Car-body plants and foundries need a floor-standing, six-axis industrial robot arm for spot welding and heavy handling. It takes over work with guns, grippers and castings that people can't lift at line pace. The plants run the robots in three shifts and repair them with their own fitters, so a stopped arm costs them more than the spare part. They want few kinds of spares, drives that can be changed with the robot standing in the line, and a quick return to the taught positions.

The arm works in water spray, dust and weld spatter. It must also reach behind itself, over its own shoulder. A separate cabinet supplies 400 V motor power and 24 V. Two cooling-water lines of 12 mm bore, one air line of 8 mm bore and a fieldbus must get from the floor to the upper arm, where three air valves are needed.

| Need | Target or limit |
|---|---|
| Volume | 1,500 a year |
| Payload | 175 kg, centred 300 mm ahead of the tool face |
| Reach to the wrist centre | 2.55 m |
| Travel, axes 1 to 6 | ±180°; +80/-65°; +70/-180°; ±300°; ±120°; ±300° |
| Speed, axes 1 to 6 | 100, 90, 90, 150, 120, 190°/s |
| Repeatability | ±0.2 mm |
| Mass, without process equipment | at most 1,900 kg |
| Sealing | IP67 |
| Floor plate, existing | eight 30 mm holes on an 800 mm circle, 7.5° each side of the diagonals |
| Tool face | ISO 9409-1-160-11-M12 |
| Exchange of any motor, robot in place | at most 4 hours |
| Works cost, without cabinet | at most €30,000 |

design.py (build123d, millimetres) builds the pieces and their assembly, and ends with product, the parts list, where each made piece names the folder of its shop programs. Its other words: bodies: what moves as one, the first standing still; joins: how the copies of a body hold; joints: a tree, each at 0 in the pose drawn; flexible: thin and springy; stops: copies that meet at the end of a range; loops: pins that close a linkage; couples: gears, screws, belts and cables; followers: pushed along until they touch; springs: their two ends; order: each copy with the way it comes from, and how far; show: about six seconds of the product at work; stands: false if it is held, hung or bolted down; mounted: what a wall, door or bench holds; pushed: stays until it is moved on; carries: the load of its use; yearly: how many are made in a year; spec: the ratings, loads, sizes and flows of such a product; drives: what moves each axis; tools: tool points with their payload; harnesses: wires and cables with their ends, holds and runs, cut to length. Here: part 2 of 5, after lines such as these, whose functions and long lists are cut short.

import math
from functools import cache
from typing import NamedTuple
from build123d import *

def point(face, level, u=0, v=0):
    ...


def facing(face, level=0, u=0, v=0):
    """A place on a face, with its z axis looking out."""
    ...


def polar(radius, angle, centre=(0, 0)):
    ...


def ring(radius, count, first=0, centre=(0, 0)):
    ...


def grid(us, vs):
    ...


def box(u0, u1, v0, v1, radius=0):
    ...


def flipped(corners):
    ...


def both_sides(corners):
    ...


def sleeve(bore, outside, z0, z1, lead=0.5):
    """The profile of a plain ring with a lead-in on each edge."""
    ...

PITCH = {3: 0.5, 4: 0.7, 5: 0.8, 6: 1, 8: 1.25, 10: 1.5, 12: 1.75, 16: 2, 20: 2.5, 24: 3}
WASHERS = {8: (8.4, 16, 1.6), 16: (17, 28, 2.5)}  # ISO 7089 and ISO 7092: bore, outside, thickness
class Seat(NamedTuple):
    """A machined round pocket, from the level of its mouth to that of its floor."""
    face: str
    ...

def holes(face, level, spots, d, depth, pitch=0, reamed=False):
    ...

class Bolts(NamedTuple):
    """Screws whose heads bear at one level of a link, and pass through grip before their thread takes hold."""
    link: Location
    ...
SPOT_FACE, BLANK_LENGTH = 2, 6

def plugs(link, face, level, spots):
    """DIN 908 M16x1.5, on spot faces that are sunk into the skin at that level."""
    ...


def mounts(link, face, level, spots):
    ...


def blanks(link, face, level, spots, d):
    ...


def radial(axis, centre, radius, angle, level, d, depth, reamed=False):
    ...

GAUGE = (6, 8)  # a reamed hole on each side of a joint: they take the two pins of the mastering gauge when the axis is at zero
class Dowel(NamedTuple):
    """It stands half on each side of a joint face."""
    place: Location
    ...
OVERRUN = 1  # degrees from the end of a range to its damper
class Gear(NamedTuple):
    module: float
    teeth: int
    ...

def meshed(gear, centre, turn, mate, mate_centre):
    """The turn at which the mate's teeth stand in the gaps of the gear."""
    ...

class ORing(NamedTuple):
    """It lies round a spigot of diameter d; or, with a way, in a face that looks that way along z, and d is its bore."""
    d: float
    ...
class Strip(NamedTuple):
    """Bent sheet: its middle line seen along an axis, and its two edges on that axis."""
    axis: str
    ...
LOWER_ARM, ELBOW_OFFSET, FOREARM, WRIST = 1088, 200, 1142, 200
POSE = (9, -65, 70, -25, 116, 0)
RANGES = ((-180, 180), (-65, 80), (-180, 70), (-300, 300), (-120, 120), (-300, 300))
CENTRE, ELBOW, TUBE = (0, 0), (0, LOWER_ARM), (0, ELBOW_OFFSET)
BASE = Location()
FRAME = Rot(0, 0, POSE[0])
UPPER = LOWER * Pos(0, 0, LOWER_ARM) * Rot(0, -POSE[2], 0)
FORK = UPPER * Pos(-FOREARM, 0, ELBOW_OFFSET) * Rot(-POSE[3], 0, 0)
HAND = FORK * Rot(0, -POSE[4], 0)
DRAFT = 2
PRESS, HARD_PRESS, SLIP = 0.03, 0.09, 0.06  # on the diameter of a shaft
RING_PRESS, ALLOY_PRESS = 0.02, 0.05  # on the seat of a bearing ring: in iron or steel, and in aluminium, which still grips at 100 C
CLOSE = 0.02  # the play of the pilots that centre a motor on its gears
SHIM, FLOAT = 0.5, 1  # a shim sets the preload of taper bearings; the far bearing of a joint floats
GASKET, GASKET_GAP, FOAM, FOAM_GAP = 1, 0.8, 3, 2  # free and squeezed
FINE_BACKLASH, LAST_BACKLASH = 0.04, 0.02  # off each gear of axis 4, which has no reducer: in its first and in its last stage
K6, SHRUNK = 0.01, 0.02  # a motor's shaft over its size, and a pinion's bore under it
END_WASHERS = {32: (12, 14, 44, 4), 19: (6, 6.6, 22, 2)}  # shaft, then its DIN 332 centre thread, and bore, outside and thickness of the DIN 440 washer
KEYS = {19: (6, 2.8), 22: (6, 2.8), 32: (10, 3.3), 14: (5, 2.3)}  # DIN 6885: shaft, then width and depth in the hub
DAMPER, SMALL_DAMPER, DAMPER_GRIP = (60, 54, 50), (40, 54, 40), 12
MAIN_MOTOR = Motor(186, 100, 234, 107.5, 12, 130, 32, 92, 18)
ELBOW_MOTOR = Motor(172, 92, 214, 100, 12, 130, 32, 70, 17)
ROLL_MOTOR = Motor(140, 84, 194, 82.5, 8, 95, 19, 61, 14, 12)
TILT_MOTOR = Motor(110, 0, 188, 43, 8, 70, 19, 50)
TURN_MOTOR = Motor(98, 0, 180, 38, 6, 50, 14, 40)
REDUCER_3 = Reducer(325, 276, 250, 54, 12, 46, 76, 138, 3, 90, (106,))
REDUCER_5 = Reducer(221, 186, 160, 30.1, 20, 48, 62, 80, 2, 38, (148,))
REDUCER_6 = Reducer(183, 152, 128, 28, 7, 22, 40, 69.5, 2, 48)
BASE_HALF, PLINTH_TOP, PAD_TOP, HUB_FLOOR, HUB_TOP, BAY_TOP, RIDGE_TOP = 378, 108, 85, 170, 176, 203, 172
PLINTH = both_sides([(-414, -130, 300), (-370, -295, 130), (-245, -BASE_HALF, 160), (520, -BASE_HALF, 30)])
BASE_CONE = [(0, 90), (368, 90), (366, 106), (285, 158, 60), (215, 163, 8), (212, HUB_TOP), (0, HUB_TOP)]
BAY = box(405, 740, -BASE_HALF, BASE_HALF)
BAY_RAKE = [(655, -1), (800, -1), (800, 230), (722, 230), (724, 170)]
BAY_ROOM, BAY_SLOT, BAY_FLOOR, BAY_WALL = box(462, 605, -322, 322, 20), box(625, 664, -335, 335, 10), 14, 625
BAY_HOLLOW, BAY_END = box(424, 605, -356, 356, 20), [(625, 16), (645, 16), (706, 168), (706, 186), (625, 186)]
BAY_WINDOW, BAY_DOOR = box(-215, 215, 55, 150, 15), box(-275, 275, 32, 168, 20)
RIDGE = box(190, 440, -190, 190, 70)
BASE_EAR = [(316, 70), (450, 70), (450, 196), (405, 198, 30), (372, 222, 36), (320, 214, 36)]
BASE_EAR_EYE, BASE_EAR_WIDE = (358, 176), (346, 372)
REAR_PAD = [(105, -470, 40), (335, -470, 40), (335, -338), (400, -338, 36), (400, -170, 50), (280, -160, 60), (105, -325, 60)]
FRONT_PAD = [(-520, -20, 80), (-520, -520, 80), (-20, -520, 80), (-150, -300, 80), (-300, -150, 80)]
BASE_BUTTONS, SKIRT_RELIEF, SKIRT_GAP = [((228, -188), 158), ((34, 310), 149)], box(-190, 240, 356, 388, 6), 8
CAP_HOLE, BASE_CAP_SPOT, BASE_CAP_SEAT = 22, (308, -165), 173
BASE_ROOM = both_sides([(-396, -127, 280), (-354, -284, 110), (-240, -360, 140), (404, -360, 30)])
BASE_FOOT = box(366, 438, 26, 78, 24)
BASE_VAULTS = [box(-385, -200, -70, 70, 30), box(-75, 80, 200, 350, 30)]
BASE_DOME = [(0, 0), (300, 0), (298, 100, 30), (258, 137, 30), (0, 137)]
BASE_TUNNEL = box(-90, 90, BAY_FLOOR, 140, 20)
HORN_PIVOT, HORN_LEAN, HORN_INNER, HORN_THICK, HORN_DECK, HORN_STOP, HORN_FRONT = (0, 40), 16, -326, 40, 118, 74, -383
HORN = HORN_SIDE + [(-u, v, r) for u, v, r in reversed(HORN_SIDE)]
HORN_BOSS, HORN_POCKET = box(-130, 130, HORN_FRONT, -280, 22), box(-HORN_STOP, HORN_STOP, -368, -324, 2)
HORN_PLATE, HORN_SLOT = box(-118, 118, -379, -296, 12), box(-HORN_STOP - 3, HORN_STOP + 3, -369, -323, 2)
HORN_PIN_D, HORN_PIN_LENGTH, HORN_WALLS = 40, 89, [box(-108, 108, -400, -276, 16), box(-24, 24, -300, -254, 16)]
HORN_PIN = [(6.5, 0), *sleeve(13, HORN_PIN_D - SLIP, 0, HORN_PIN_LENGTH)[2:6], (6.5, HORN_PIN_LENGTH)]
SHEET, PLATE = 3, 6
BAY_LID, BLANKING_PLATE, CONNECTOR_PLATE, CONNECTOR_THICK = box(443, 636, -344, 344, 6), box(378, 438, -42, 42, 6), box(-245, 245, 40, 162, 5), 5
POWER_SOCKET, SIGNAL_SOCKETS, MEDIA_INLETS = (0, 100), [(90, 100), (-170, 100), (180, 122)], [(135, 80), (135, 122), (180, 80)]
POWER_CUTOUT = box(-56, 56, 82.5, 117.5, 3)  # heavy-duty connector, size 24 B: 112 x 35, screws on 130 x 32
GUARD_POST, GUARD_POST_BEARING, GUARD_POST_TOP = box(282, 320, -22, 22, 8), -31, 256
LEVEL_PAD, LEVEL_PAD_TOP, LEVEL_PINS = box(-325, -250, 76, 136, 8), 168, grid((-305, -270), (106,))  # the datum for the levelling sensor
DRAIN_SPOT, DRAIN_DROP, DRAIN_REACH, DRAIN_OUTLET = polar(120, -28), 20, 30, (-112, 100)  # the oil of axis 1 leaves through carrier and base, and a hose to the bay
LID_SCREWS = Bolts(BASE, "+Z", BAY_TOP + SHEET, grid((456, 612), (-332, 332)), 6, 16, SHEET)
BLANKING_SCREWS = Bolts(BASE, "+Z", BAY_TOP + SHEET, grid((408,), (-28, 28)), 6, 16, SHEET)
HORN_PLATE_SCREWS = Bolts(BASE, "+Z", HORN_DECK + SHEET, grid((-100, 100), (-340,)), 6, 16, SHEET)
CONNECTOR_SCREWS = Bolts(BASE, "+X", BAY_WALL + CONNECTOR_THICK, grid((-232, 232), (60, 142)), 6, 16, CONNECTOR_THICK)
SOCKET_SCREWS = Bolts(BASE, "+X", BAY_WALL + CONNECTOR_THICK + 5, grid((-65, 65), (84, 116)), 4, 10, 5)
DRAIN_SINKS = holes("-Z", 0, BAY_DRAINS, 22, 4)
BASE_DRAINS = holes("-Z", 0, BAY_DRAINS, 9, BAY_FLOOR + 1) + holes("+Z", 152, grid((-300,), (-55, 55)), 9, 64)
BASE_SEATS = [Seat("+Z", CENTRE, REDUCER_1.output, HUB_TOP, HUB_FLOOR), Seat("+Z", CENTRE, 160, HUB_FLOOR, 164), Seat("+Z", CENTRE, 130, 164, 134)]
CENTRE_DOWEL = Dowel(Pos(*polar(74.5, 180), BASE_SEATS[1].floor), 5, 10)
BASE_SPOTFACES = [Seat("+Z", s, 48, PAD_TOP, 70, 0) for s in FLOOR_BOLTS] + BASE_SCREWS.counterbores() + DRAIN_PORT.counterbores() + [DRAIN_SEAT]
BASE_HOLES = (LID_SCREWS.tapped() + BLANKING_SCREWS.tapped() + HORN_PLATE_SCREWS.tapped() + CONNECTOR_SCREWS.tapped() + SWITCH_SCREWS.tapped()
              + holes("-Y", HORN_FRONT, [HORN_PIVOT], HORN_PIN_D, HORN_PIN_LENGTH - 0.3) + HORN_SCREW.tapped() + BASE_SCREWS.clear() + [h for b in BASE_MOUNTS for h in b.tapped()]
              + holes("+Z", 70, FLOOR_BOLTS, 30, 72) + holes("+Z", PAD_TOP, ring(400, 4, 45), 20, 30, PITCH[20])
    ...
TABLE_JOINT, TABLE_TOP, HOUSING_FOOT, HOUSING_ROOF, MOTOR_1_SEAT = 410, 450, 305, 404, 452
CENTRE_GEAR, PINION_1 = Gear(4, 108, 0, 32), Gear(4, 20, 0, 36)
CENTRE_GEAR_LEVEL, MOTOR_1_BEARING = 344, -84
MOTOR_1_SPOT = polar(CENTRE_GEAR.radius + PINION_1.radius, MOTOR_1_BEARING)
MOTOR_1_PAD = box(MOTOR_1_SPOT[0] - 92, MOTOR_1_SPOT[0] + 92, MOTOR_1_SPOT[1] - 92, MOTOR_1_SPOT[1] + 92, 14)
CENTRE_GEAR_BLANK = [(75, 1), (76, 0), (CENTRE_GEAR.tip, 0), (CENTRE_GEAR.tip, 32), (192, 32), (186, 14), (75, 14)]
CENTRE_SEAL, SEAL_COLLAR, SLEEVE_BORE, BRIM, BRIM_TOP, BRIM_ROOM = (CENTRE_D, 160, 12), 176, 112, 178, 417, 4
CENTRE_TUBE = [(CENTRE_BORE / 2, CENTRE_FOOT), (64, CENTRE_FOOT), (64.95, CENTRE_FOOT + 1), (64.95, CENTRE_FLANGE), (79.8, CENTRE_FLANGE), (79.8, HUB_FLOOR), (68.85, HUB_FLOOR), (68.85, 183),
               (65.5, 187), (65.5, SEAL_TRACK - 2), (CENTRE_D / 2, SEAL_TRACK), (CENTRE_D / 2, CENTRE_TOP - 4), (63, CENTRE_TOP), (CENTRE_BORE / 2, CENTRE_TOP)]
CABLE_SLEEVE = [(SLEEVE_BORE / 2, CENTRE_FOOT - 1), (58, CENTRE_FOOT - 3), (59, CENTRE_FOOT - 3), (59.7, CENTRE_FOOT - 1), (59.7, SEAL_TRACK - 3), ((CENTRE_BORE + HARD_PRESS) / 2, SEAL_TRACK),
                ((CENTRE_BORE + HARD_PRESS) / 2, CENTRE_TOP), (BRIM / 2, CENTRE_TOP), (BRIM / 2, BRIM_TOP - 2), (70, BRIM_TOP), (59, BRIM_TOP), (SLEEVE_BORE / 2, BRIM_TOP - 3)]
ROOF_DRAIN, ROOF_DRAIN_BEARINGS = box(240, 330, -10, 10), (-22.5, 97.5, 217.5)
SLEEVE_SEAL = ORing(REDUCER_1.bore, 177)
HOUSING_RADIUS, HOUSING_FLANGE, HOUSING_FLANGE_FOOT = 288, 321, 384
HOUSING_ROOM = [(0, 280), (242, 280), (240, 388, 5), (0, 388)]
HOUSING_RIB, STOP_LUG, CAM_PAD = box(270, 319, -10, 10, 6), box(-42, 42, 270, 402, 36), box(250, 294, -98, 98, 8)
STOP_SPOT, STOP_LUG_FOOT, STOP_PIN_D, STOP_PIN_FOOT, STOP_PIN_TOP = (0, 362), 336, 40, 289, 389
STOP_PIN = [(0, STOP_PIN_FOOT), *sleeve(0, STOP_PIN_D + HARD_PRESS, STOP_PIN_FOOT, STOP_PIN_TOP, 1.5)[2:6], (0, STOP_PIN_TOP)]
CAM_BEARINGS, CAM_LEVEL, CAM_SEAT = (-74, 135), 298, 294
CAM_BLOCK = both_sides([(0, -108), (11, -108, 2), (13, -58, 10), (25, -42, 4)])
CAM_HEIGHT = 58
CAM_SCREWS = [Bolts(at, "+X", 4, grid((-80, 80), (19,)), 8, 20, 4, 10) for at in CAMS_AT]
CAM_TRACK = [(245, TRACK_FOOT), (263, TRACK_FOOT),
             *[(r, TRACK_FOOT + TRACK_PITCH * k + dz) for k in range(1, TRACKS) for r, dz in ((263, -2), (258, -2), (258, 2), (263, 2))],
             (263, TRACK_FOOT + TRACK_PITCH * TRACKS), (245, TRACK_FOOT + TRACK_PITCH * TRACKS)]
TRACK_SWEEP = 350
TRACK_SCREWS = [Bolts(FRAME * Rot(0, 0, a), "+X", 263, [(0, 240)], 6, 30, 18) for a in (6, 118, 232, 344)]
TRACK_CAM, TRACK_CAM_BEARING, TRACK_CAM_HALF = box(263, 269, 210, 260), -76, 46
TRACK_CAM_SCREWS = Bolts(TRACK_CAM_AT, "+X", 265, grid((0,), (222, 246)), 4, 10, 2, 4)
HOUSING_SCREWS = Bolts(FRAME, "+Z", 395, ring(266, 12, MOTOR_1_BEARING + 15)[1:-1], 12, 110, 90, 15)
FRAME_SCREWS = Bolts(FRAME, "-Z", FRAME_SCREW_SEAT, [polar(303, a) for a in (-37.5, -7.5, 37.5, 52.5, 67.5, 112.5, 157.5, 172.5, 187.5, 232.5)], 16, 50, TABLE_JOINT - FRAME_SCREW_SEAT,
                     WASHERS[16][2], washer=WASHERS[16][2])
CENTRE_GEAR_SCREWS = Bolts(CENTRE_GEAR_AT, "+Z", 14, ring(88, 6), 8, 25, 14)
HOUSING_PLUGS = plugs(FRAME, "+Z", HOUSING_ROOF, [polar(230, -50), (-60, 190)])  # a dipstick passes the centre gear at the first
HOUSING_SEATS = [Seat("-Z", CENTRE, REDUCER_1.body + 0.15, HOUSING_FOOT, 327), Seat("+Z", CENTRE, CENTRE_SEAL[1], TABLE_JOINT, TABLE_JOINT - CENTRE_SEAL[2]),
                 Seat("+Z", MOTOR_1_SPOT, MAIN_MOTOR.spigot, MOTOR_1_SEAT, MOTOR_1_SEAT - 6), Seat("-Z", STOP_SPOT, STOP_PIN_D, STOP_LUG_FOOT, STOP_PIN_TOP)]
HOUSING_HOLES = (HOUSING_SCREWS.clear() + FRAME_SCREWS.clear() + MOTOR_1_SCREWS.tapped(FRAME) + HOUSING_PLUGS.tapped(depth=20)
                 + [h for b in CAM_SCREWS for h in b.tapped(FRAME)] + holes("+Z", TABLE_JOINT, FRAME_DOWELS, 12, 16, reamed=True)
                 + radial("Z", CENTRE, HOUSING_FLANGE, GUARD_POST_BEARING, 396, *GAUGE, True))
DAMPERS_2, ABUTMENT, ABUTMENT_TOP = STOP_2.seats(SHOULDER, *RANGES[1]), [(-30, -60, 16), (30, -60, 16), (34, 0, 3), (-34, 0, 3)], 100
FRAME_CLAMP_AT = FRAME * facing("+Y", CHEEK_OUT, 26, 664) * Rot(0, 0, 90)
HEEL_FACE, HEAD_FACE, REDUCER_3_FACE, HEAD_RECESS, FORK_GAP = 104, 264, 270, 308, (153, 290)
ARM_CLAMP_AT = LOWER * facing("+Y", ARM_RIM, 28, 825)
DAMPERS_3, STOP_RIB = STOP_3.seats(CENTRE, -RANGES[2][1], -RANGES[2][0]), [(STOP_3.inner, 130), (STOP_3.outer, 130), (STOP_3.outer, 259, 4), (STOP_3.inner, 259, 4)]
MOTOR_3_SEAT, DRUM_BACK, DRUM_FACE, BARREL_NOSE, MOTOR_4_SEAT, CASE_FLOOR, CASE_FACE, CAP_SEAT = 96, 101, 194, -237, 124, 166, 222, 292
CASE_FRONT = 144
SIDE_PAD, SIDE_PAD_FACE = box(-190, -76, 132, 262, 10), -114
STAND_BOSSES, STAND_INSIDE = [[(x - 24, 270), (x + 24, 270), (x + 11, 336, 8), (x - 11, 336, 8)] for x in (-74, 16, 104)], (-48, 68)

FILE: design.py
MOTOR_4_SPOT = (-205, -73)  # from the tube's axis
# The flanks of these four gears are ground after hardening, true to their ground seats. Their centres are fixed: housing and cover are each bored
# in one set-up with their dowel holes, and the lay pinion is ground to suit the measured centres, for 0.04 of play at the tube wheel.
TUBE_WHEEL, LAY_PINION = Gear(3, 85, 169, 217, -0.4, LAST_BACKLASH), Gear(3, 13, 168, 220, 0.4, LAST_BACKLASH)
LAY_WHEEL, PINION_4 = Gear(1.5, 116, LAY_PINION.z1, 240, -0.3, FINE_BACKLASH), Gear(1.5, 15, 218, 241, 0.3, FINE_BACKLASH)
COVER_BOSS, NEEDLE_BEARING = 242, (18, 26, 16)  # the roll pinion's far end runs in the gear cover
LAY_BOSS, LAY_BEARING, LAY_RELIEF = 250, (25, 47, 15), 39
LAY_CUP, LAY_RACE = 11.5, (44, 37.4)  # the width of the bearing's cup, and its raceway at each end
LAY_START, LAY_END = CASE_FLOOR - LAY_BEARING[2], LAY_BOSS + LAY_BEARING[2]
LAY_REACH, MOTOR_4_REACH, MOTOR_4_OFFSET = TUBE_WHEEL.radius + LAY_PINION.radius, LAY_WHEEL.radius + PINION_4.radius, math.hypot(*MOTOR_4_SPOT)
LAY_SPOT = polar(LAY_REACH, math.degrees(math.atan2(MOTOR_4_SPOT[1], MOTOR_4_SPOT[0]) - math.acos((MOTOR_4_OFFSET ** 2 + LAY_REACH ** 2 - MOTOR_4_REACH ** 2) / (2 * MOTOR_4_OFFSET * LAY_REACH))))
LAY_CENTRE, MOTOR_4_CENTRE = [(u, v + ELBOW_OFFSET) for u, v in (LAY_SPOT, MOTOR_4_SPOT)]
MOTOR_4_PAD = box(MOTOR_4_CENTRE[0] - 72, MOTOR_4_CENTRE[0] + 72, MOTOR_4_CENTRE[1] - 72, MOTOR_4_CENTRE[1] + 72, 14)
MOTOR_4_BLEND = [(MOTOR_4_SEAT + 4, 190), (CASE_FRONT + 4, 190), (CASE_FRONT + 4, 220), (MOTOR_4_SEAT + 4, 198)]
AXIS_4 = UPPER * facing("+X", 0, *TUBE)
LAY_TURN = meshed(TUBE_WHEEL, CENTRE, -POSE[3], LAY_PINION, LAY_SPOT)
TUBE_AT, LAY_AT = AXIS_4 * Rot(0, 0, -POSE[3]), AXIS_4 * Pos(*LAY_SPOT) * Rot(0, 0, LAY_TURN)
PINION_4_AT = AXIS_4 * Pos(*MOTOR_4_SPOT) * Rot(0, 0, meshed(LAY_WHEEL, LAY_SPOT, LAY_TURN, PINION_4, MOTOR_4_SPOT))
MOTOR_4_AT, ROTOR_4_AT = UPPER * facing("-X", MOTOR_4_SEAT, *MOTOR_4_CENTRE) * Rot(0, 0, 180), PINION_4_AT * facing("-Z", MOTOR_4_SEAT)
REDUCER_3_AT, MOTOR_3_AT = UPPER * facing("-Y", REDUCER_3_FACE), UPPER * facing("-Y", MOTOR_3_SEAT) * Rot(0, 0, -90)
CAP_AT = AXIS_4 * Pos(0, 0, CAP_SEAT)
WRIST_JOINT = 495  # from the wrist's centre
TUBE_FRONT = WRIST_JOINT - FOREARM
TUBE_SHAFT = [(50, TUBE_FRONT - 5), (59, TUBE_FRONT - 5), (60 - SLIP / 2, TUBE_FRONT - 4), (60 - SLIP / 2, TUBE_FRONT), (110, TUBE_FRONT), (110, TUBE_FRONT + 20), (88, TUBE_FRONT + 20), (88, TUBE_FRONT + 26), (85, TUBE_FRONT + 32),
              (85, -240), (75, -240), (75, -223.5), (74, -222), (65, -222), (65, -186), (62, -180), (62, 120), (60, 124), (60, 169), (59, 170), (34, 170), (34, 125), (48, 105), (48, -250), (72, -280), (72, -590), (50, -620)]
TUBE_PAD, TUBE_PAD_FACE = box(-40, 40, -610, -285, 24), 88
TUBE_BLANKS = blanks(TUBE_AT, "+X", TUBE_PAD_FACE, grid((-18, 18), (-590, -490)) + [(0, -310)], 8)
TUBE_PAD_HOLES = TUBE_BLANKS.tapped(depth=10)
TUBE_SEAL = ORing(72, 170, 3, -1)
TUBE_WHEEL_BLANK = [(30, 173.5), (31, 172.5), (39, 172.5), (39, 170), (60.02, 170), (60.02, CASE_FLOOR + SHIM), (67, CASE_FLOOR + SHIM), (67, TUBE_WHEEL.z0), (TUBE_WHEEL.tip, TUBE_WHEEL.z0),
                    (TUBE_WHEEL.tip, TUBE_WHEEL.z1), (111, TUBE_WHEEL.z1), (104, 191), (31, 191), (30, 190)]
# The stop of axis 4: a slider lies half in an arc groove of the housing and half in one of the tube wheel, and travels half the range in each
SLIDER_RADIUS, SLIDER_WIDE, SLIDER_THICK, SLIDER_ARC, SLIDER_PLAY, SLIDER_FOOT = 102, 16, 20, 18, 0.3, 157.5
SLIDER_TRAVEL = RANGES[3][1] + OVERRUN
GROOVE_ARC = SLIDER_TRAVEL + SLIDER_ARC - 2 * math.degrees(SLIDER_PLAY / SLIDER_RADIUS)
SLIDER_AT, SLIDER_RANGE = AXIS_4 * Rot(0, 0, -POSE[3] / 2), [(way * SLIDER_TRAVEL - POSE[3]) / 2 for way in (-1, 1)]
CABLE_TUBE_D = 60 + 2 * PRESS
CABLE_TUBE = sleeve(52, CABLE_TUBE_D, 171, 290, 1.5)
LAY_JOURNAL = 25 + RING_PRESS
# The lay wheel is shrunk onto the chilled shaft, against the ends of the pinion's teeth. The fit alone holds 680 Nm, where axis 4 asks 367 at its peak
LAY_SEAT, LAY_SHRINK, LAY_HUB, LAY_HUB_END = 32, 0.06, 60, LAY_BOSS - 2
LAY_FIT = LAY_SEAT + LAY_SHRINK
LAYSHAFT = [(0, LAY_START), (12, LAY_START), (LAY_JOURNAL / 2, LAY_START + 0.5), (LAY_JOURNAL / 2, CASE_FLOOR), (16, CASE_FLOOR), (16, LAY_PINION.z0), (LAY_PINION.tip, LAY_PINION.z0),
            (LAY_PINION.tip, LAY_PINION.z1), (LAY_FIT / 2, LAY_PINION.z1), (LAY_FIT / 2, LAY_BOSS - 0.5), (LAY_SEAT / 2 - 0.5, LAY_BOSS), (LAY_JOURNAL / 2, LAY_BOSS),
            (LAY_JOURNAL / 2, LAY_END - 0.5), (12, LAY_END), (0, LAY_END)]
INPUT_5_SHAFT, INPUT_5_PLAY = 22, 0.03  # the tilt wheel slides onto its key by hand, and is set with oil-proof anaerobic retaining compound
LAY_KEY, LAY_KEY_FLOOR, LAY_KEY_HEIGHT = box(-5, 5, 222, 247, 4.99), 11, 8  # DIN 6885 A
LAY_WHEEL_BLANK = [(LAY_SEAT / 2, LAY_WHEEL.z0 + 0.5), (LAY_SEAT / 2 + 0.5, LAY_WHEEL.z0), (LAY_WHEEL.tip, LAY_WHEEL.z0), (LAY_WHEEL.tip, LAY_WHEEL.z1), (LAY_HUB / 2 + 2, LAY_WHEEL.z1),
                   (LAY_HUB / 2, LAY_WHEEL.z1 + 2), *sleeve(LAY_SEAT, LAY_HUB, LAY_WHEEL.z0, LAY_HUB_END)[4:]]
PINION_4_NECK = (9.6, 200, PINION_4.z0)  # radius, from, to
PINION_4_BACK, PINION_4_BORE, PINION_4_JOURNAL = MOTOR_4_SEAT + ROLL_MOTOR.shoulder, ROLL_MOTOR.shaft - SHRUNK, NEEDLE_BEARING[0] - 0.01
PINION_4_BLANK = [(PINION_4_BORE / 2, PINION_4_BACK + 1), (10.5, PINION_4_BACK), (17, PINION_4_BACK), (17, PINION_4_NECK[1]), PINION_4_NECK[:2], PINION_4_NECK[::2], (PINION_4.tip, PINION_4.z0),
                  (PINION_4.tip, PINION_4.z1), (PINION_4_JOURNAL / 2, PINION_4.z1), (PINION_4_JOURNAL / 2, 257), (8, 259), (0, 259), (0, 187), (PINION_4_BORE / 2, 187)]
CROSS_PIN = 172
REDUCER_3_SCREWS = Bolts(REDUCER_3_AT, "-Z", REDUCER_3.flange_from, ring(151, 16, 11.25), 12, 50, 30)
MOTOR_3_SCREWS, MOTOR_4_SCREWS = ELBOW_MOTOR.screws(MOTOR_3_AT, 35), ROLL_MOTOR.screws(MOTOR_4_AT, 25)
WHEEL_SCREWS = Bolts(TUBE_AT, "+Z", 191, ring(47, 12), 10, 35, 21)
CASE_SCREWS = Bolts(UPPER, "+X", CASE_FACE + 12, [(112, 314), (40, 358), (-110, 358), (-175, 316), (-278, 205), (-266, 66), (-110, 54), (30, 54), (112, 92)], 8, 30, 12,
                    SPOT_FACE, washer=WASHERS[8][2])
CAP_SCREWS = Bolts(CAP_AT, "+Z", 56, ring(98, 3, 90), 6, 70, 56)
ARM_HOUSING_PLUGS = [plugs(UPPER, "-X", CASE_FRONT, [(-115, 322), (-100, 85)]), plugs(UPPER, "-Y", DRUM_BACK, [(-116, -20), (30, -114)])]
ARM_HOUSING_SEATS = [Seat("+Y", CENTRE, REDUCER_3.body, DRUM_FACE, 131), Seat("-Y", CENTRE, ELBOW_MOTOR.spigot, MOTOR_3_SEAT, 131),
                     Seat("-X", TUBE, 180 - RING_PRESS, BARREL_NOSE, -190), Seat("-X", MOTOR_4_CENTRE, ROLL_MOTOR.spigot, MOTOR_4_SEAT, MOTOR_4_SEAT + 6),
                     Seat("+X", TUBE, 165 - RING_PRESS, CASE_FLOOR, 137), Seat("+X", LAY_CENTRE, LAY_BEARING[1] - RING_PRESS, CASE_FLOOR, LAY_START),
                     Seat("+X", LAY_CENTRE, LAY_RELIEF, LAY_START, LAY_START - 1, 0)]
GEAR_COVER_SEATS = [Seat("-X", LAY_CENTRE, LAY_BEARING[1] - ALLOY_PRESS, LAY_BOSS, LAY_END + SHIM), Seat("-X", LAY_CENTRE, LAY_RELIEF, LAY_END + SHIM, LAY_END + 1.5, 0),
                    Seat("-X", MOTOR_4_CENTRE, NEEDLE_BEARING[1] - RING_PRESS, COVER_BOSS, COVER_BOSS + NEEDLE_BEARING[2]), Seat("-X", MOTOR_4_CENTRE, 22, COVER_BOSS + NEEDLE_BEARING[2], 261, 0),
                    Seat("+X", TUBE, 80, CAP_SEAT, 276), Seat("+X", TUBE, 66, 276, 267, 0)]
ELBOW_MOUNT_AT = Rot(0, 35, 0) * Pos(190, 98, 0) * Rot(0, 0, -55)  # it leans, so that the loop of the harness stands off the stops
ELBOW_MOUNT, DRUM_MOUNT = mounts(UPPER * ELBOW_MOUNT_AT, "+X", 0, [CENTRE]), mounts(UPPER, "-Y", DRUM_BACK, [(-110, -95)])
HANGER_PAD, HANGER_SEAT, HANGER_FACE = box(172, 218, -15, 15, 10), 40, 33
# one angle for the wrist cables' bracket and clip
HANGER = Strip("X", [(-16, HANGER_SEAT - PLATE / 2), (HANGER_FACE + PLATE / 2, HANGER_SEAT - PLATE / 2), (HANGER_FACE + PLATE / 2, -62)], 174, 292, PLATE)
HANGER_SCREWS = Bolts(UPPER, "-Z", HANGER_SEAT - PLATE, grid((185, 207), (0,)), 6, 16, PLATE)
HANGER_MOUNT = mounts(UPPER, "-Y", HANGER_FACE, [(268, -32)])
CASE_DOWELS = [(-35, 358), (-190, 54)]
COVER_DIAMOND, COVER_DOWEL = [Dowel(UPPER * facing("+X", CASE_FACE - 1, *spot), 8, 20) for spot in CASE_DOWELS]  # the round one stands by the roll pinion

# ---------------------------------------------------------------- wrist, axes 5 and 6
FORK_HALF, THROAT, GEAR_FACE, GEAR_FLOOR, GEAR_LID, CABLE_FACE, MOTOR_5_SEAT, REDUCER_5_FACE = 84, 195, -133, -108, -168, 112, -92, -58
# along the wrist: left side, right side, half height, corner radius
WRIST_ROWS = [(180, -122, 107, 132, 42), (250, -122, 107, 132, 48), (320, -120, 107, 126, 66), (390, -113, 107, 115, 88), (450, -107, 106, 108, 99), (480, -106, 106, 107, 101)]
GEAR_CHEEK, GEAR_SIDE, GEAR_WINDOW, GEAR_POCKET, GEAR_SIDE_ROOM = [box(-r, 218 + r, -r, r, r - 1) for r in (128, 126, 112, 106, 104)]
GEAR_SIDE_RADIUS = 119
FORK_RELIEF, FORK_RELIEF_SWEEP = [(108, FORK_HALF - 2), (214, FORK_HALF - 2), (202, 95, 4), (116, 95, 4)], 290  # the flanges of reducer 6 and tool swing in it
CABLE_CHEEK = both_sides([(-142, -26, 36), (-62, -100, 130), (372, -100, 70), (440, -50, 40), (484, -48, 10)])
# along the cable cover: half width, height
CABLE_COVER_ROWS = [(-139, 17, 10), (-122, 42, 19), (-95, 66, 28), (-55, 88, 36), (0, 98, 40), (120, 98, 40), (250, 98, 40), (345, 98, 40), (385, 88, 37), (425, 62, 24), (455, 49, 14), (482, 46, 12)]
WRIST_HOLLOW = [(209, -95, 93, 80, 30), (250, -95, 93, 116, 34), (320, -95, 93, 112, 40), (390, -94, 93, 101, 72), (456, -88, 88, 90, 82)]  # it follows the throat, a wall behind it
WRIST_MOUNT = mounts(FORK, "+Y", CABLE_FACE, [(340, 50)])
WRIST_TOOLING = grid((55, 163), (-GEAR_SIDE_RADIUS, GEAR_SIDE_RADIUS))
WRIST_PASSAGE = box(300, 412, -40, 40, 25)
WHEEL_5, IDLER, PINION_5 = Gear(3, 47, 140, 152), Gear(3, 57, 140, 152), Gear(3, 20, 138, 153)
IDLER_SPOT = (WHEEL_5.radius + IDLER.radius, 0)
MOTOR_5_SPOT = (IDLER_SPOT[0] + IDLER.radius + PINION_5.radius, 0)
AXIS_5, AXIS_6 = FORK * facing("-Y"), HAND * facing("+X")
IDLER_TURN = meshed(WHEEL_5, CENTRE, 0, IDLER, IDLER_SPOT)
IDLER_AT = AXIS_5 * Pos(*IDLER_SPOT) * Rot(0, 0, IDLER_TURN)
PINION_5_AT = AXIS_5 * Pos(*MOTOR_5_SPOT) * Rot(0, 0, meshed(IDLER, IDLER_SPOT, IDLER_TURN, PINION_5, MOTOR_5_SPOT))
MOTOR_5_AT, ROTOR_5_AT = FORK * facing("+Y", MOTOR_5_SEAT, *MOTOR_5_SPOT), PINION_5_AT * facing("-Z", -MOTOR_5_SEAT)
REDUCER_5_AT, OUTPUT_5_AT = FORK * facing("-Y", REDUCER_5_FACE), HAND * facing("-Y", REDUCER_5_FACE)
IDLER_SEAT = 52 - RING_PRESS
IDLER_LEVEL = 137
# The bearing's outer ring lies between a shoulder and a circlip; the stud's head clamps its inner ring and loose rib on a spacer
IDLER_HUB, IDLER_CLIP = (130, 155), (55, 46, 2)
IDLER_GROOVE = box(IDLER_SEAT / 2 - 1, IDLER_CLIP[0] / 2, IDLER_LEVEL - 2.15, IDLER_LEVEL)  # DIN 472
IDLER_BLANK = [(IDLER_SEAT / 2, IDLER_HUB[0] + 0.5), (26.5, IDLER_HUB[0]), (34, IDLER_HUB[0]), (34, IDLER.z0), (IDLER.tip, IDLER.z0), (IDLER.tip, IDLER.z1), (34, IDLER.z1), (32, IDLER_HUB[1]),
               (23, IDLER_HUB[1]), (23, IDLER.z1), (IDLER_SEAT / 2, IDLER.z1)]
IDLER_BOSS, IDLER_FOOT, STUD_FLOOR, STUD_SINK, STUD_TOP = 50, 116, 107, 146, 155.5
STUD_PILOT, STUD_SEAT = 25 - CLOSE, 25 + RING_PRESS
IDLER_STUD = [(4.5, STUD_FLOOR + 0.5), (12, STUD_FLOOR + 0.5), (STUD_PILOT / 2, STUD_FLOOR + 1), (STUD_PILOT / 2, IDLER_LEVEL - 1), (STUD_SEAT / 2, IDLER_LEVEL), (STUD_SEAT / 2, IDLER.z1),
              (16.5, IDLER.z1), (16.5, STUD_TOP - 0.5), (16, STUD_TOP), (7.5, STUD_TOP), (7.5, STUD_SINK), (4.5, STUD_SINK)]
IDLER_SPACER = sleeve(25.2, 34, IDLER_FOOT, IDLER_LEVEL)
JOURNAL = [(32, 68), (33, 67), (39, 67), (40, 68), (40, 78 + FLOAT), (43, 78 + FLOAT), (44 - SLIP / 2, 80), (44 - SLIP / 2, 104), (62, 104), (62, 110), (38, 110), (32, 102)]
JOURNAL_AT = FORK * facing("+Y")
BELL_FACE, MOTOR_6_SEAT, HAND_BACK, HAND_LEFT, HAND_RIGHT, REDUCER_6_FACE, HAND_BORE = -136, -92, 96, -65, 78, -176, 104
BELL_RADIUS, BELL_FLOOR = REDUCER_6.flange / 2, 8
TILTING_BODY = [(0, BELL_FACE), (BELL_RADIUS, BELL_FACE), (BELL_RADIUS, -121), (81, -120), (81, -97, 6), (64, -85, 10), (64, HAND_BACK), (0, HAND_BACK)]
# The flange of reducer 6 meets a damper on each flank of a pad in the throat.
DAMPERS_5 = [Rot(0, -way * (RANGES[4][1] + OVERRUN), 0) * facing(face, -way * (BELL_RADIUS + SMALL_DAMPER[2]), -138) for way, face in ((1, "+Z"), (-1, "-Z"))]
THROAT_PAD_HALF, THROAT_PAD = 32, both_sides([(p.X, p.Z) for p in [(DAMPERS_5[0] * Pos(u, 0, 0)).position for u in (24, -30)]])
DAMPERS_AT = [link * seat for link, seats in ((FRAME, DAMPERS_2), (UPPER, DAMPERS_3), (FORK, DAMPERS_5)) for seat in seats]
DAMPER_SCREWS = [Bolts(at, "+Z", DAMPER_GRIP, [CENTRE], 8, 25, DAMPER_GRIP) for at in DAMPERS_AT]
# A carrier turns with the hand inside the journal, and holds the power and the signal cables of motor 6 side by side on axis 5
HAND_LEDGE, LEDGE_TOP, MOTOR_6_SOCKETS = box(-44, -13, -40, 40), 65.5, (-6, 5.5)
WIRE_CARRIER = Strip("Z", [(-27, LEDGE_TOP + SHEET / 2), (-7, LEDGE_TOP + SHEET / 2), (-7, 82)], -11, 11)
WIRE_CARRIER_SCREWS = Bolts(HAND, "+Y", LEDGE_TOP + SHEET, grid((-21,), (-5, 5)), 4, 10, SHEET)
DOWEL_4, DOWEL_5, DOWEL_6 = [Dowel(place, 8, 16) for place in (TUBE_AT * Pos(98, 0, TUBE_FRONT), OUTPUT_5_AT * Pos(0, 44), AXIS_6 * Pos(0, 55, REDUCER_6_FACE))]
HAND_CAP_SEAL = ORing(HAND_BORE, 92.7, 2)
HAND_CAP = [(0, 89), (51, 89), ((HAND_BORE - SLIP) / 2, 90), ((HAND_BORE - SLIP) / 2, HAND_BACK), (64, HAND_BACK), (64, 102), (63, 103), (51, 103), (45, 110), (0, 110)]
# ISO 9409-1-160-11-M12: 100 H7 recess, 12 H7 dowel hole
TOOL_FLANGE = [(0, -192), (50, -192), (50, 1 - WRIST), (51, -WRIST), (99, -WRIST), (100, 1 - WRIST), (100, -181), (99, -180), (73, -180), (70, -172), (64.5, -172), (64, -172.5), (64, REDUCER_6_FACE), (0, REDUCER_6_FACE)]
TOOL_HOLES = holes("-Z", -WRIST, ring(80, 12, 90)[1:], 12, 24, PITCH[12]) + holes("-Z", -WRIST, [(0, 80)], 12, 22, reamed=True)
FLANGE_PINS = DOWEL_6.hole(AXIS_6, -1) + radial("Z", CENTRE, 100, 90, -190, *GAUGE, True)
REDUCER_6_AT, MOTOR_6_AT = AXIS_6 * Pos(0, 0, REDUCER_6_FACE), AXIS_6 * Pos(0, 0, MOTOR_6_SEAT)
WRIST_SCREWS = Bolts(TUBE_AT, "+Z", TUBE_FRONT + 20, [polar(98, a + b) for a in (45, 135, 225, 315) for b in (-16.5, -5.5, 5.5, 16.5)], 10, 40, 20)
REDUCER_5_SCREWS = Bolts(REDUCER_5_AT, "+Z", REDUCER_5.flange_to, ring(102, 16, 11.25), 8, 25, 14)
OUTPUT_5_SCREWS = Bolts(OUTPUT_5_AT, "+Z", 66, [polar(64, a + b) for a in (90, 270) for b in range(-40, 41, 20)], 10, 80, 66, 14)
MOTOR_5_SCREWS = Bolts(MOTOR_5_AT, "-Z", GEAR_FLOOR - MOTOR_5_SEAT, ring(TILT_MOTOR.bolt_radius, 4, 45), 8, 30, MOTOR_5_SEAT - GEAR_FLOOR)
IDLER_SCREW = Bolts(IDLER_AT, "+Z", STUD_SINK, [CENTRE], 8, 50, STUD_SINK - STUD_FLOOR)
JOURNAL_SCREWS = Bolts(JOURNAL_AT, "+Z", 110, ring(54, 4, 45), 6, 16, 6)
GEAR_SIDE_AT = FORK * Pos(0, -GASKET_GAP, 0)
GEAR_SIDE_SCREWS = Bolts(GEAR_SIDE_AT, "-Y", GEAR_FACE - 14, grid((0, 109, 218), (-GEAR_SIDE_RADIUS, GEAR_SIDE_RADIUS)) + [polar(GEAR_SIDE_RADIUS, a) for a in (150, 210)]
                         + [polar(GEAR_SIDE_RADIUS, a, (218, 0)) for a in (-30, 30)], 6, 25, 14 + GASKET_GAP)
GEAR_SIDE_PLUGS = plugs(GEAR_SIDE_AT, "-Y", GEAR_LID + 1, [(150, 78), (250, -48)])
CABLE_SIDE_AT = FORK * Pos(0, FOAM_GAP, 0)
CABLE_COVER_SCREWS = Bolts(CABLE_SIDE_AT, "+Y", CABLE_FACE + 12, [(-118, 0), (424, -34), (424, 34)], 8, 25, 12 + FOAM_GAP)

REDUCER_6_SCREWS = Bolts(REDUCER_6_AT, "-Z", REDUCER_6.flange_from, ring(85, 16, 11.25), 6, 30, 18)
MOTOR_6_SCREWS = Bolts(MOTOR_6_AT, "-Z", -BELL_FLOOR, ring(TURN_MOTOR.bolt_radius, 4, 45), 6, 20, BELL_FLOOR)
FLANGE_SCREWS = Bolts(AXIS_6, "-Z", -183, ring(37, 12), 8, 20, 7, 9)
HAND_CAP_SCREWS = Bolts(AXIS_6, "+Z", 103, ring(58, 4, 45), 5, 16, 7)
WRIST_SEATS = [Seat("-Y", CENTRE, REDUCER_5.flange + 2, GEAR_FACE, -106, 0), Seat("-Y", CENTRE, REDUCER_5.body, -106, 1 - FORK_HALF),
               Seat("-Y", IDLER_SPOT, 36, -IDLER_FOOT - SPOT_FACE, -IDLER_FOOT, 0), Seat("-Y", IDLER_SPOT, 25, -IDLER_FOOT, -STUD_FLOOR, 0.5),
               Seat("-Y", MOTOR_5_SPOT, TILT_MOTOR.spigot, GEAR_FLOOR, MOTOR_5_SEAT + 4, 0), Seat("+Y", CENTRE, 126, CABLE_FACE, 104, 0), Seat("+Y", CENTRE, 88, 104, FORK_HALF - 1),
               Seat("+X", CENTRE, 120, WRIST_JOINT, WRIST_JOINT - 6)]
HAND_SEATS = [Seat("-X", CENTRE, REDUCER_6.body, BELL_FACE, MOTOR_6_SEAT - BELL_FLOOR), Seat("-X", CENTRE, TURN_MOTOR.spigot, MOTOR_6_SEAT - BELL_FLOOR, MOTOR_6_SEAT + 4),
              Seat("-Y", CENTRE, REDUCER_5.output, HAND_LEFT, REDUCER_5_FACE), Seat("+Y", CENTRE, 100 - RING_PRESS, HAND_RIGHT, 68), Seat("+Y", CENTRE, 93, 68, LEDGE_TOP, 0),
              Seat("+X", CENTRE, HAND_BORE, HAND_BACK, MOTOR_6_SEAT)]

# ---------------------------------------------------------------- process package
STAND_TOP, CARRIER_THICK, UNION_FACE = 396, 8, -82
VALVE_STAND = Strip("X", [(STAND_INSIDE[0] - 1.5, 308), (STAND_INSIDE[0] - 1.5, STAND_TOP - 1.5), (STAND_INSIDE[1] + 1.5, STAND_TOP - 1.5), (STAND_INSIDE[1] + 1.5, 308)], -90, 120)
SIDE_BRACKET = Strip("X", [(SIDE_PAD_FACE - 1.5, 222), (SIDE_PAD_FACE - 1.5, 256), (SIDE_PAD_FACE - 32, 256)], -232, -78)
HOSE_BRACKET = Strip("Z", [(-10, DRUM_BACK - PLATE / 2), (UNION_FACE + PLATE / 2, DRUM_BACK - PLATE / 2), (UNION_FACE + PLATE / 2, -40)], -310, -118, PLATE)
CARRIER = [(120, -52, 5), (120, 72, 5), (-255, 72, 20), (-255, 175, 20), (-340, 297, 8), (-388, 263, 8), (-325, 173, 20), (-325, 10, 20), (-215, -52, 20)]
CLAMP_PLATE, CLAMP_PLATE_THICK, CLAMP_HEIGHT, CONDUIT, HOSE_BUNDLE = box(-98, 98, -17, 17, 4), 8, 56, 84, 40
CARRIER_CLAMP_AT = UPPER * facing("-Z", STAND_TOP, -315, 210) * Rot(0, 0, 55)
CLAMPS_AT = [FRAME_CLAMP_AT * Pos(0, 0, CLAMP_PLATE_THICK), ARM_CLAMP_AT * Pos(0, 0, CLAMP_PLATE_THICK), CARRIER_CLAMP_AT]
CHEEK_PLATE = both_sides([(-68, -50, 4), (-30, -50, 4), (-30, -17, 3), (68, -17, 4)])
CLAMP_PLATE_SCREWS = [Bolts(at, "+Z", CLAMP_PLATE_THICK, spots, 8, 20, CLAMP_PLATE_THICK) for at, spots in ((FRAME_CLAMP_AT, grid((-47,), (-35, 35))), (ARM_CLAMP_AT, grid((-82, 82), (0,))))]
CLAMP_SCREWS = [Bolts(at, "+Z", 6, grid((-60, 60), (0,)), 6, 12, 6) for at in CLAMPS_AT]
STAND_SCREWS = [Bolts(UPPER, face, level, grid((-74, 104), (322,)), 8, 20, SHEET) for face, level in (("-Y", STAND_INSIDE[0] - SHEET), ("+Y", STAND_INSIDE[1] + SHEET))]
VALVES_AT, SENSOR_BOX_AT, POST_AT = [UPPER * Pos(x, y, STAND_TOP + CARRIER_THICK) for x, y in ((10, 15), (-130, -10), (-195, 40))]
VALVE_SCREWS = Bolts(VALVES_AT, "-Z", -CARRIER_THICK - SHEET, grid((-60, 60), (-30, 25)), 6, 20, CARRIER_THICK + SHEET)
SENSOR_BOX_SCREWS = Bolts(SENSOR_BOX_AT, "-Z", -CARRIER_THICK, grid((-18, 18), (0,)), 5, 16, CARRIER_THICK)
POST_SCREW = Bolts(POST_AT, "-Z", -CARRIER_THICK, [CENTRE], 10, 20, CARRIER_THICK)
HOSE_POST = [(0, 0), (14, 0), (14, 149), (13, 150), (0, 150)]
SIDE_BRACKET_SCREWS = Bolts(UPPER, "-Y", SIDE_PAD_FACE - SHEET, grid((-168, -92), (236,)), 8, 16, SHEET)
CARRIER_MOUNT = mounts(UPPER, "-Z", STAND_TOP, [(-270, 88)])
SIDE_MOUNT = mounts(UPPER, "+Z", SIDE_BRACKET.line[1][1] + SHEET / 2, [(SIDE_BRACKET.start + 6, SIDE_PAD_FACE - 20)])  # it juts out, and holds the hoses off the cut edge
HOSE_BRACKET_SCREWS = Bolts(UPPER, "-Y", DRUM_BACK - PLATE, grid((-48, -24), (-134,)), 8, 16, PLATE)
HOSE_UNIONS = grid((-12, 40), (-262,))
UNIONS_AT = [UPPER * facing("-X", UNION_FACE, *spot) for spot in HOSE_UNIONS]
VALVE_SPOTS, SENSOR_LEVELS, AIR_INLET = (-50, -5, 40), (24, 54, 84, 114), (122, 24, 22)


# ---------------------------------------------------------------- features
def outline(corners):
    """A sketch through the corners, each rounded by its radius."""
    stops = []
    for before, (u, v, *radius), after in zip(corners[-1:] + corners[:-1], corners, corners[1:] + corners[:1]):
        at = Vector(u, v)
        if not any(radius):
            stops.append((at,))
            continue
        a, b = (Vector(*before[:2]) - at).normalized(), (Vector(*after[:2]) - at).normalized()
        half = math.acos(a.dot(b)) / 2
        run, rise = radius[0] / math.tan(half), radius[0] / math.sin(half) - radius[0]
        stops.append((at + a * run, at + (a + b).normalized() * rise, at + b * run))
    with BuildSketch() as sketch:
        with BuildLine():
            for stop, following in zip(stops, stops[1:] + stops[:1]):
                if len(stop) == 3:
                    ThreePointArc(*stop)
                Line(stop[-1], following[0])
        make_face()
    return sketch.face()


def plane(axis, level):
    return {"X": Plane.YZ.offset(level), "Y": Plane.XZ.offset(-level), "Z": Plane.XY.offset(level)}[axis]


def pad(axis, corners, start, end, taper=0, edge=0, foot=0, mode=Mode.ADD):
    """Extrudes an outline along an axis; it narrows toward its end, whose edge is rounded, as its foot may be."""
    way = point(axis, end - start).normalized()
    with BuildPart() as feature:
        extrude(plane(axis, start) * outline(corners), abs(end - start), dir=way)
        if taper:
            draft([f for f in feature.faces() if abs(f.normal_at().dot(way)) < 0.5], Plane(point(axis, start), z_dir=way), taper)
        for radius, which in ((edge, -1), (foot, 0)):
            if radius:
                fillet(feature.faces().sort_by(Axis((0, 0, 0), way))[which].edges(), radius)
    add(feature.part, mode=mode)


def turned(profile, axis="Z", centre=CENTRE, sweep=360, mode=Mode.ADD):
    """Revolves a profile about an axis."""
    with BuildPart() as feature:
        revolve(Plane.XZ * outline(profile), Axis.Z, sweep)
    add(facing("+" + axis, 0, *centre) * feature.part, mode=mode)


def boss(axis, centre, d, start, end, taper=0, edge=0, mode=Mode.ADD):
    narrow = d / 2 - abs(end - start) * math.tan(math.radians(taper))
    turned([(0, start), (d / 2, start), (narrow, end, edge), (0, end)], axis, centre, mode=mode)


def bore(seats):
    for s in seats:
        r, inward = s.d / 2, math.copysign(1, s.floor - s.mouth)
        mouth = [(r + s.lead, s.mouth), (r, s.mouth + inward * s.lead)] if s.lead else [(r, s.mouth)]
        turned([(0, s.mouth), *mouth, (r, s.floor), (0, s.floor)], s.face[1], s.centre, mode=Mode.SUBTRACT)


@cache
def drilled_room(d, depth, pitch):
    r, full = (d - pitch) / 2, depth + 3 * pitch
    with BuildPart() as room:
        turned([(0, -0.5), (d / 2, -0.5), *([(d / 2, depth), (r, depth)] if pitch else []), (r, full), (0, full + 0.6 * r)])
    return room.part


def drill(drillings):
    add([Plane(h.at, z_dir=h.way) * drilled_room(h.d, h.depth, h.pitch) for h in drillings], mode=Mode.SUBTRACT)


def scallops(bolts, height, rim):
    """Cast pockets for screw heads, open toward the rim."""
    top, r = bolts.skin + (height if bolts.face[0] == "+" else -height), bolts.bearing_d / 2 + 2
    for spot in map(Vector, bolts.spots):
        out = (outline(rim).outer_wire().closest_points(spot)[0] - spot).normalized()
        corners = [spot + out * u + out.rotate(Axis.Z, 90) * v for u, v in both_sides([(-r, -0.85 * r), (36, -r - 6)])]
        pad(bolts.face[1], [(p.X, p.Y, 0.9 * r) for p in corners], bolts.skin, top, -4, mode=Mode.SUBTRACT)


def flowing(rows, count):
    """Rows at even steps, on curves through the given ones that never overshoot."""
    rates = [[(q - p) / (b[0] - a[0]) for p, q in zip(a, b)] for a, b in zip(rows, rows[1:])]
    slopes = [rates[0], *([2 * p * q / (p + q) if p * q > 0 else 0 for p, q in zip(a, b)] for a, b in zip(rates, rates[1:])), rates[-1]]
    for i in range(count):
        s = rows[0][0] + (rows[-1][0] - rows[0][0]) * i / (count - 1)
        k = max(n for n in range(len(rates)) if rows[n][0] <= s)
        h = rows[k + 1][0] - rows[k][0]
        t = (s - rows[k][0]) / h
        yield [(1 + 2 * t) * (1 - t) ** 2 * a + t * (1 - t) ** 2 * h * p + t * t * (3 - 2 * t) * b + t * t * (t - 1) * h * q
               for a, b, p, q in zip(rows[k], rows[k + 1], slopes[k], slopes[k + 1])]


def cut_teeth(gear):
    """Cuts involute gaps of 20 degrees into a blank; a tooth stands on +x."""
    pressure = math.radians(20)
    base, root, top = gear.radius * math.cos(pressure), gear.tip - 2.25 * gear.module, gear.tip + 0.05
    thick = (gear.module * (math.pi / 2 + 2 * gear.shift * math.tan(pressure)) - gear.backlash) / (2 * gear.radius) + math.tan(pressure) - pressure
    radii = [max(base, root) + (top - max(base, root)) * k for k in (0, 0.12, 0.35, 0.65, 1)]
    flank = [(r, math.degrees(thick - math.tan(math.acos(base / r)) + math.acos(base / r))) for r in radii]
    near, far = [polar(r, a) for r, a in flank], [polar(r, 360 / gear.teeth - a) for r, a in flank]
    foot = [(root + 0.33 * gear.module, flank[0][1]), (root, flank[0][1] + math.degrees(0.21 * gear.module / root))] * (root < base)
    floor = [polar(r, a) for r, a in foot] + [polar(r, 360 / gear.teeth - a) for r, a in reversed(foot)]
    with BuildPart() as gap:
        with BuildSketch(Plane.XY.offset(gear.z0)):
            with BuildLine():
                Spline(*near)
                Spline(*far)
                Polyline(near[0], *floor, far[0])
                Polyline(near[-1], polar(top + 1, 180 / gear.teeth), far[-1])
            make_face()
        extrude(amount=gear.z1 - gear.z0, dir=(0, 0, 1))
    with PolarLocations(0, gear.teeth):
        add(gap.part, mode=Mode.SUBTRACT)


def keyway(shaft, z0, z1):
    width, depth = KEYS[shaft]
    pad("Z", box(0, shaft / 2 + depth, -width / 2, width / 2), z0, z1, mode=Mode.SUBTRACT)


def key(shaft, z0, z1):
    width, depth = KEYS[shaft]
    pad("Z", box(0, shaft / 2 + depth - 0.3, 0.01 - width / 2, width / 2 - 0.01), z0, z1)


def round_piece(profile, drillings=(), gear=None, keyed=0, seals=()):
    """A piece from the lathe, with its grooves, teeth, keyway and holes."""
    with BuildPart() as piece:
        turned(profile)
        for seal in seals:
            turned(seal.groove, mode=Mode.SUBTRACT)
        if gear:
            cut_teeth(gear)
        if keyed:
            keyway(keyed, min(p[1] for p in profile), max(p[1] for p in profile))
        if drillings:
            drill(drillings)
    return piece.part


def flat_piece(axis, corners, level, thickness, drillings, windows=()):
    with BuildPart() as piece:
        pad(axis, corners, level, level + thickness)
        for window in windows:
            pad(axis, window, level, level + thickness, mode=Mode.SUBTRACT)
        drill(drillings)
    return piece.part


def bent_piece(strip, drillings):
    """Square bends with an inside radius of one thickness."""
    line = [Vector(*p) for p in strip.line]
    lefts = [(b - a).normalized().rotate(Axis.Z, 90) for a, b in zip(line, line[1:])]
    sides = []
    for side in (0.5, -0.5):
        shift = side * strip.thickness
        bends = [(p + (a + b) * shift, 1.5 * strip.thickness - shift * a.cross(b).Z) for p, a, b in zip(line[1:], lefts, lefts[1:])]
        sides.append([(p.X, p.Y, r) for p, r in [(line[0] + lefts[0] * shift, 0), *bends, (line[-1] + lefts[-1] * shift, 0)]])
    with BuildPart() as piece:
        pad(strip.axis, sides[0] + sides[1][::-1], strip.start, strip.end)
        drill(drillings)
    return piece.part


# ---------------------------------------------------------------- base
def base_body():
    with BuildPart() as body:
        pad("Z", BAY, 0, BAY_TOP, DRAFT)
        pad("Y", BAY_RAKE, -400, 400, mode=Mode.SUBTRACT)
        fillet([e for e in body.edges() if e.center().Z > 1], 16)
        pad("Z", PLINTH, 0, PLINTH_TOP, DRAFT, 14)
        turned(BASE_CONE)
        pad("Z", RIDGE, 100, RIDGE_TOP, 25, 14)
        pad("Z", box(368, 440, -54, 54, 16), 160, BAY_TOP, 8)
        for pocket, taper, top in ((REAR_PAD, 10, 215), (FRONT_PAD, 35, 150)):
            for corners in (pocket, flipped(pocket)):
                pad("Z", corners, top, PAD_TOP, taper, 8, mode=Mode.SUBTRACT)
        for side in (-1, 1):
            pad("Y", BASE_EAR, side * BASE_EAR_WIDE[0], side * BASE_EAR_WIDE[1], edge=6, foot=6)
        pad("Z", box(-190, 190, -470, -238, 80), 170, HORN_DECK, 45, mode=Mode.SUBTRACT)
        pad("Z", HORN_BOSS, 0, HORN_DECK, DRAFT)
        pad("Z", LEVEL_PAD, 100, LEVEL_PAD_TOP, DRAFT, 3)
        for spot, top in BASE_BUTTONS:
            boss("Z", spot, 36, top - 28, top, 8, 2)
        boss("Z", BASE_CAP_SPOT, 50, 110, BASE_CAP_SEAT, 6, 2)
        with Locations(Rot(0, 0, GUARD_POST_BEARING)):
            pad("Z", GUARD_POST, 80, GUARD_POST_TOP, 1.2, 3)
    return body.part


def base_room():
    """The hollow under the deck, open to the floor between four pairs of feet, and the connector bay"""
    with BuildPart() as room:
        pad("Z", BASE_ROOM, -40, 68, DRAFT, 10)
        for corners in BASE_VAULTS:
            pad("Z", corners, 30, 92, DRAFT, 10)
        pad("Z", box(220, 404, -152, 152, 40), 30, 139, DRAFT, 10)
        turned(BASE_DOME)
        with PolarLocations(0, 4, 45):
            for corners in (BASE_FOOT, flipped(BASE_FOOT)):
                pad("Z", corners, -50, 75, mode=Mode.SUBTRACT)
            pad("Z", box(215, 440, -14, 14, 8), 36, 140, mode=Mode.SUBTRACT)
        for corners in HORN_WALLS:
            pad("Z", corners, -50, 140, mode=Mode.SUBTRACT)
        pad("Z", HORN_POCKET, -40, 160)
        for corners in (SKIRT_RELIEF, flipped(SKIRT_RELIEF)):
            pad("Z", corners, -40, SKIRT_GAP, DRAFT)
        pad("X", BASE_TUNNEL, 230, 480)
        pad("Z", BAY_HOLLOW, BAY_FLOOR, BAY_TOP - 20, edge=8)
        pad("Y", BAY_END, -356, 356)
        for opening in (BAY_ROOM, BAY_SLOT):
            pad("Z", opening, BAY_TOP - 40, BAY_TOP + 40)
        pad("X", BAY_WINDOW, 590, 640)
        pad("X", BAY_DOOR, 640, 760)
    return room.part


def make_base():
    with BuildPart() as base:
        add(base_body())
        add(base_room(), mode=Mode.SUBTRACT)
        bore(BASE_SEATS + BASE_SPOTFACES)
        drill(DRAIN_SINKS + BASE_HOLES)
        drill(BASE_DRAINS)
    return base.part


def make_bay_lid():
    return flat_piece("Z", BAY_LID, BAY_TOP, SHEET, LID_SCREWS.clear())


def make_blanking_plate():
    return flat_piece("Z", BLANKING_PLATE, BAY_TOP, SHEET, BLANKING_SCREWS.clear())


CONNECTOR_THREADS = SOCKET_SCREWS.tapped() + holes("+X", BAY_WALL + CONNECTOR_THICK, SIGNAL_SOCKETS, 20, 9, 1.5)


def make_connector_plate():
    unions = holes("+X", BAY_WALL + CONNECTOR_THICK, [DRAIN_OUTLET, *MEDIA_INLETS], 20.5, CONNECTOR_THICK + 1)
    return flat_piece("X", CONNECTOR_PLATE, BAY_WALL, CONNECTOR_THICK, CONNECTOR_SCREWS.clear() + CONNECTOR_THREADS + unions, [POWER_CUTOUT])


HORN_HOLES = holes("+Z", HORN_THICK, [CENTRE], HORN_PIN_D + 0.25, HORN_THICK + 1)


def make_stop_horn():
    """It rocks in its pocket, so that the frame's stop pin meets it only beyond half a turn each way.
    It holds the drive's 33 kN. In a crash it bends, at about 110 kN; its pivot then carries 275 kN, with 440 MPa in the tempered pin, which yields at 650, and 270 on the seats."""
    return flat_piece("Z", HORN, 0, HORN_THICK, HORN_HOLES)


def make_horn_pin():
    return round_piece(HORN_PIN)


def make_horn_plate():
    return flat_piece("Z", HORN_PLATE, HORN_DECK, SHEET, HORN_PLATE_SCREWS.clear(), [HORN_SLOT])


def make_centre_tube():
    return round_piece(CENTRE_TUBE, CENTRE_DOWEL.hole(BASE, 1), seals=[SLEEVE_SEAL])


def make_cable_sleeve():
    return round_piece(CABLE_SLEEVE)


# ---------------------------------------------------------------- axis 1
def gear_housing_body():
    with BuildPart() as body:
        boss("Z", CENTRE, 2 * HOUSING_RADIUS, HOUSING_ROOF, HOUSING_FOOT, DRAFT)
        boss("Z", CENTRE, 2 * HOUSING_FLANGE, HOUSING_ROOF, HOUSING_FLANGE_FOOT, DRAFT, 3)
        turned([(250, HOUSING_ROOF), (HOUSING_FLANGE, HOUSING_ROOF), (HOUSING_FLANGE - 1, TABLE_JOINT), (251, TABLE_JOINT)])
        with Locations([Rot(0, 0, a) for a in ROOF_DRAIN_BEARINGS]):
            pad("Z", ROOF_DRAIN, TABLE_JOINT, HOUSING_ROOF, 10, mode=Mode.SUBTRACT)
        boss("Z", CENTRE, SEAL_COLLAR, HOUSING_ROOF, TABLE_JOINT, 10)
        with Locations([Rot(0, 0, a) for a in range(-120, 240, 15) if a != 90 and all(abs(a - cam) > 24 for cam in CAM_BEARINGS)]):
            pad("Z", HOUSING_RIB, HOUSING_FLANGE_FOOT + 4, HOUSING_FOOT + 6, DRAFT, 3)
        with Locations([Rot(0, 0, a) for a in CAM_BEARINGS]):
            pad("Z", CAM_PAD, HOUSING_FLANGE_FOOT + 4, HOUSING_FOOT + 2)
        pad("Z", STOP_LUG, HOUSING_ROOF, STOP_LUG_FOOT, DRAFT)
        pad("Z", MOTOR_1_PAD, HOUSING_ROOF, MOTOR_1_SEAT, DRAFT)
        pad("Z", MOTOR_1_PAD, HOUSING_ROOF, 356, DRAFT, 8)
        boss("Z", MOTOR_1_SPOT, 116, 360, 328, DRAFT, 6)
    return body.part


def gear_housing_room():
    with BuildPart() as room:
        turned(HOUSING_ROOM)
        boss("Z", CENTRE, 140, 370, 440)
        boss("Z", MOTOR_1_SPOT, 96, 337, MOTOR_1_SEAT + 30)
    return room.part


def make_gear_housing():
    with BuildPart() as housing:
        add(gear_housing_body())
        add(gear_housing_room(), mode=Mode.SUBTRACT)
        bore(HOUSING_SEATS + HOUSING_SCREWS.counterbores() + HOUSING_PLUGS.counterbores() + FRAME_SCREWS.counterbores())
        drill(HOUSING_HOLES)
    return housing.part


def make_stop_pin():
    return round_piece(STOP_PIN)


def make_centre_gear():
    return round_piece(CENTRE_GEAR_BLANK, CENTRE_GEAR_SCREWS.clear(), CENTRE_GEAR)


def pinion_blank(gear, motor, flange, way):
    """A hub reaches back to the shaft's shoulder; the end washer lies in a recess, 1 beyond the shaft. flange: the motor's level; way: that of its shaft along z."""
    r, hub, recess = (motor.shaft - SHRUNK) / 2, round(0.8 * motor.shaft), END_WASHERS[motor.shaft][2] / 2 + 2
    back, floor, (near, far) = flange + way * motor.shoulder, flange + way * (motor.reach + 1), (gear.z0, gear.z1)[::way]
    return [(r, back + way / 2), (r + 0.5, back), (hub, back), (hub, near), (gear.tip, near), (gear.tip, far), (recess, far), (recess, floor), (r, floor)]


def end_screw(motor, at=BASE):
    d, _, _, thickness = END_WASHERS[motor.shaft]
    return Bolts(at, "-Z", -motor.reach - 1 - thickness, [CENTRE], d, {12: 30, 6: 16}[d], thickness + 1)


PINION_1_DROP = MOTOR_1_SEAT - CENTRE_GEAR_LEVEL + 2
PINION_1_BLANK = pinion_blank(PINION_1, MAIN_MOTOR, PINION_1_DROP, -1)


def make_swing_pinion():
    return round_piece(PINION_1_BLANK, gear=PINION_1, keyed=MAIN_MOTOR.shaft)


TRACK_HOLES = [h for b in TRACK_SCREWS for h in b.clear(FRAME)] + TRACK_CAM_SCREWS.tapped(FRAME)


def make_cam_track():
    with BuildPart() as track:
        turned(CAM_TRACK, sweep=TRACK_SWEEP)
        drill(TRACK_HOLES)
    return track.part


def make_track_cam():
    with BuildPart() as cam:
        turned(TRACK_CAM)
        pad("Z", box(200, 300, -TRACK_CAM_HALF, TRACK_CAM_HALF), 0, 300, mode=Mode.INTERSECT)
        bore(TRACK_CAM_SCREWS.counterbores())
        drill(TRACK_CAM_SCREWS.clear())
    return cam.part


def make_cam_block():
    with BuildPart() as cam:
        pad("Z", CAM_BLOCK, -CAM_HEIGHT / 2, CAM_HEIGHT / 2)
        bore(CAM_SCREWS[0].counterbores())
        drill(CAM_SCREWS[0].clear())
    return cam.part
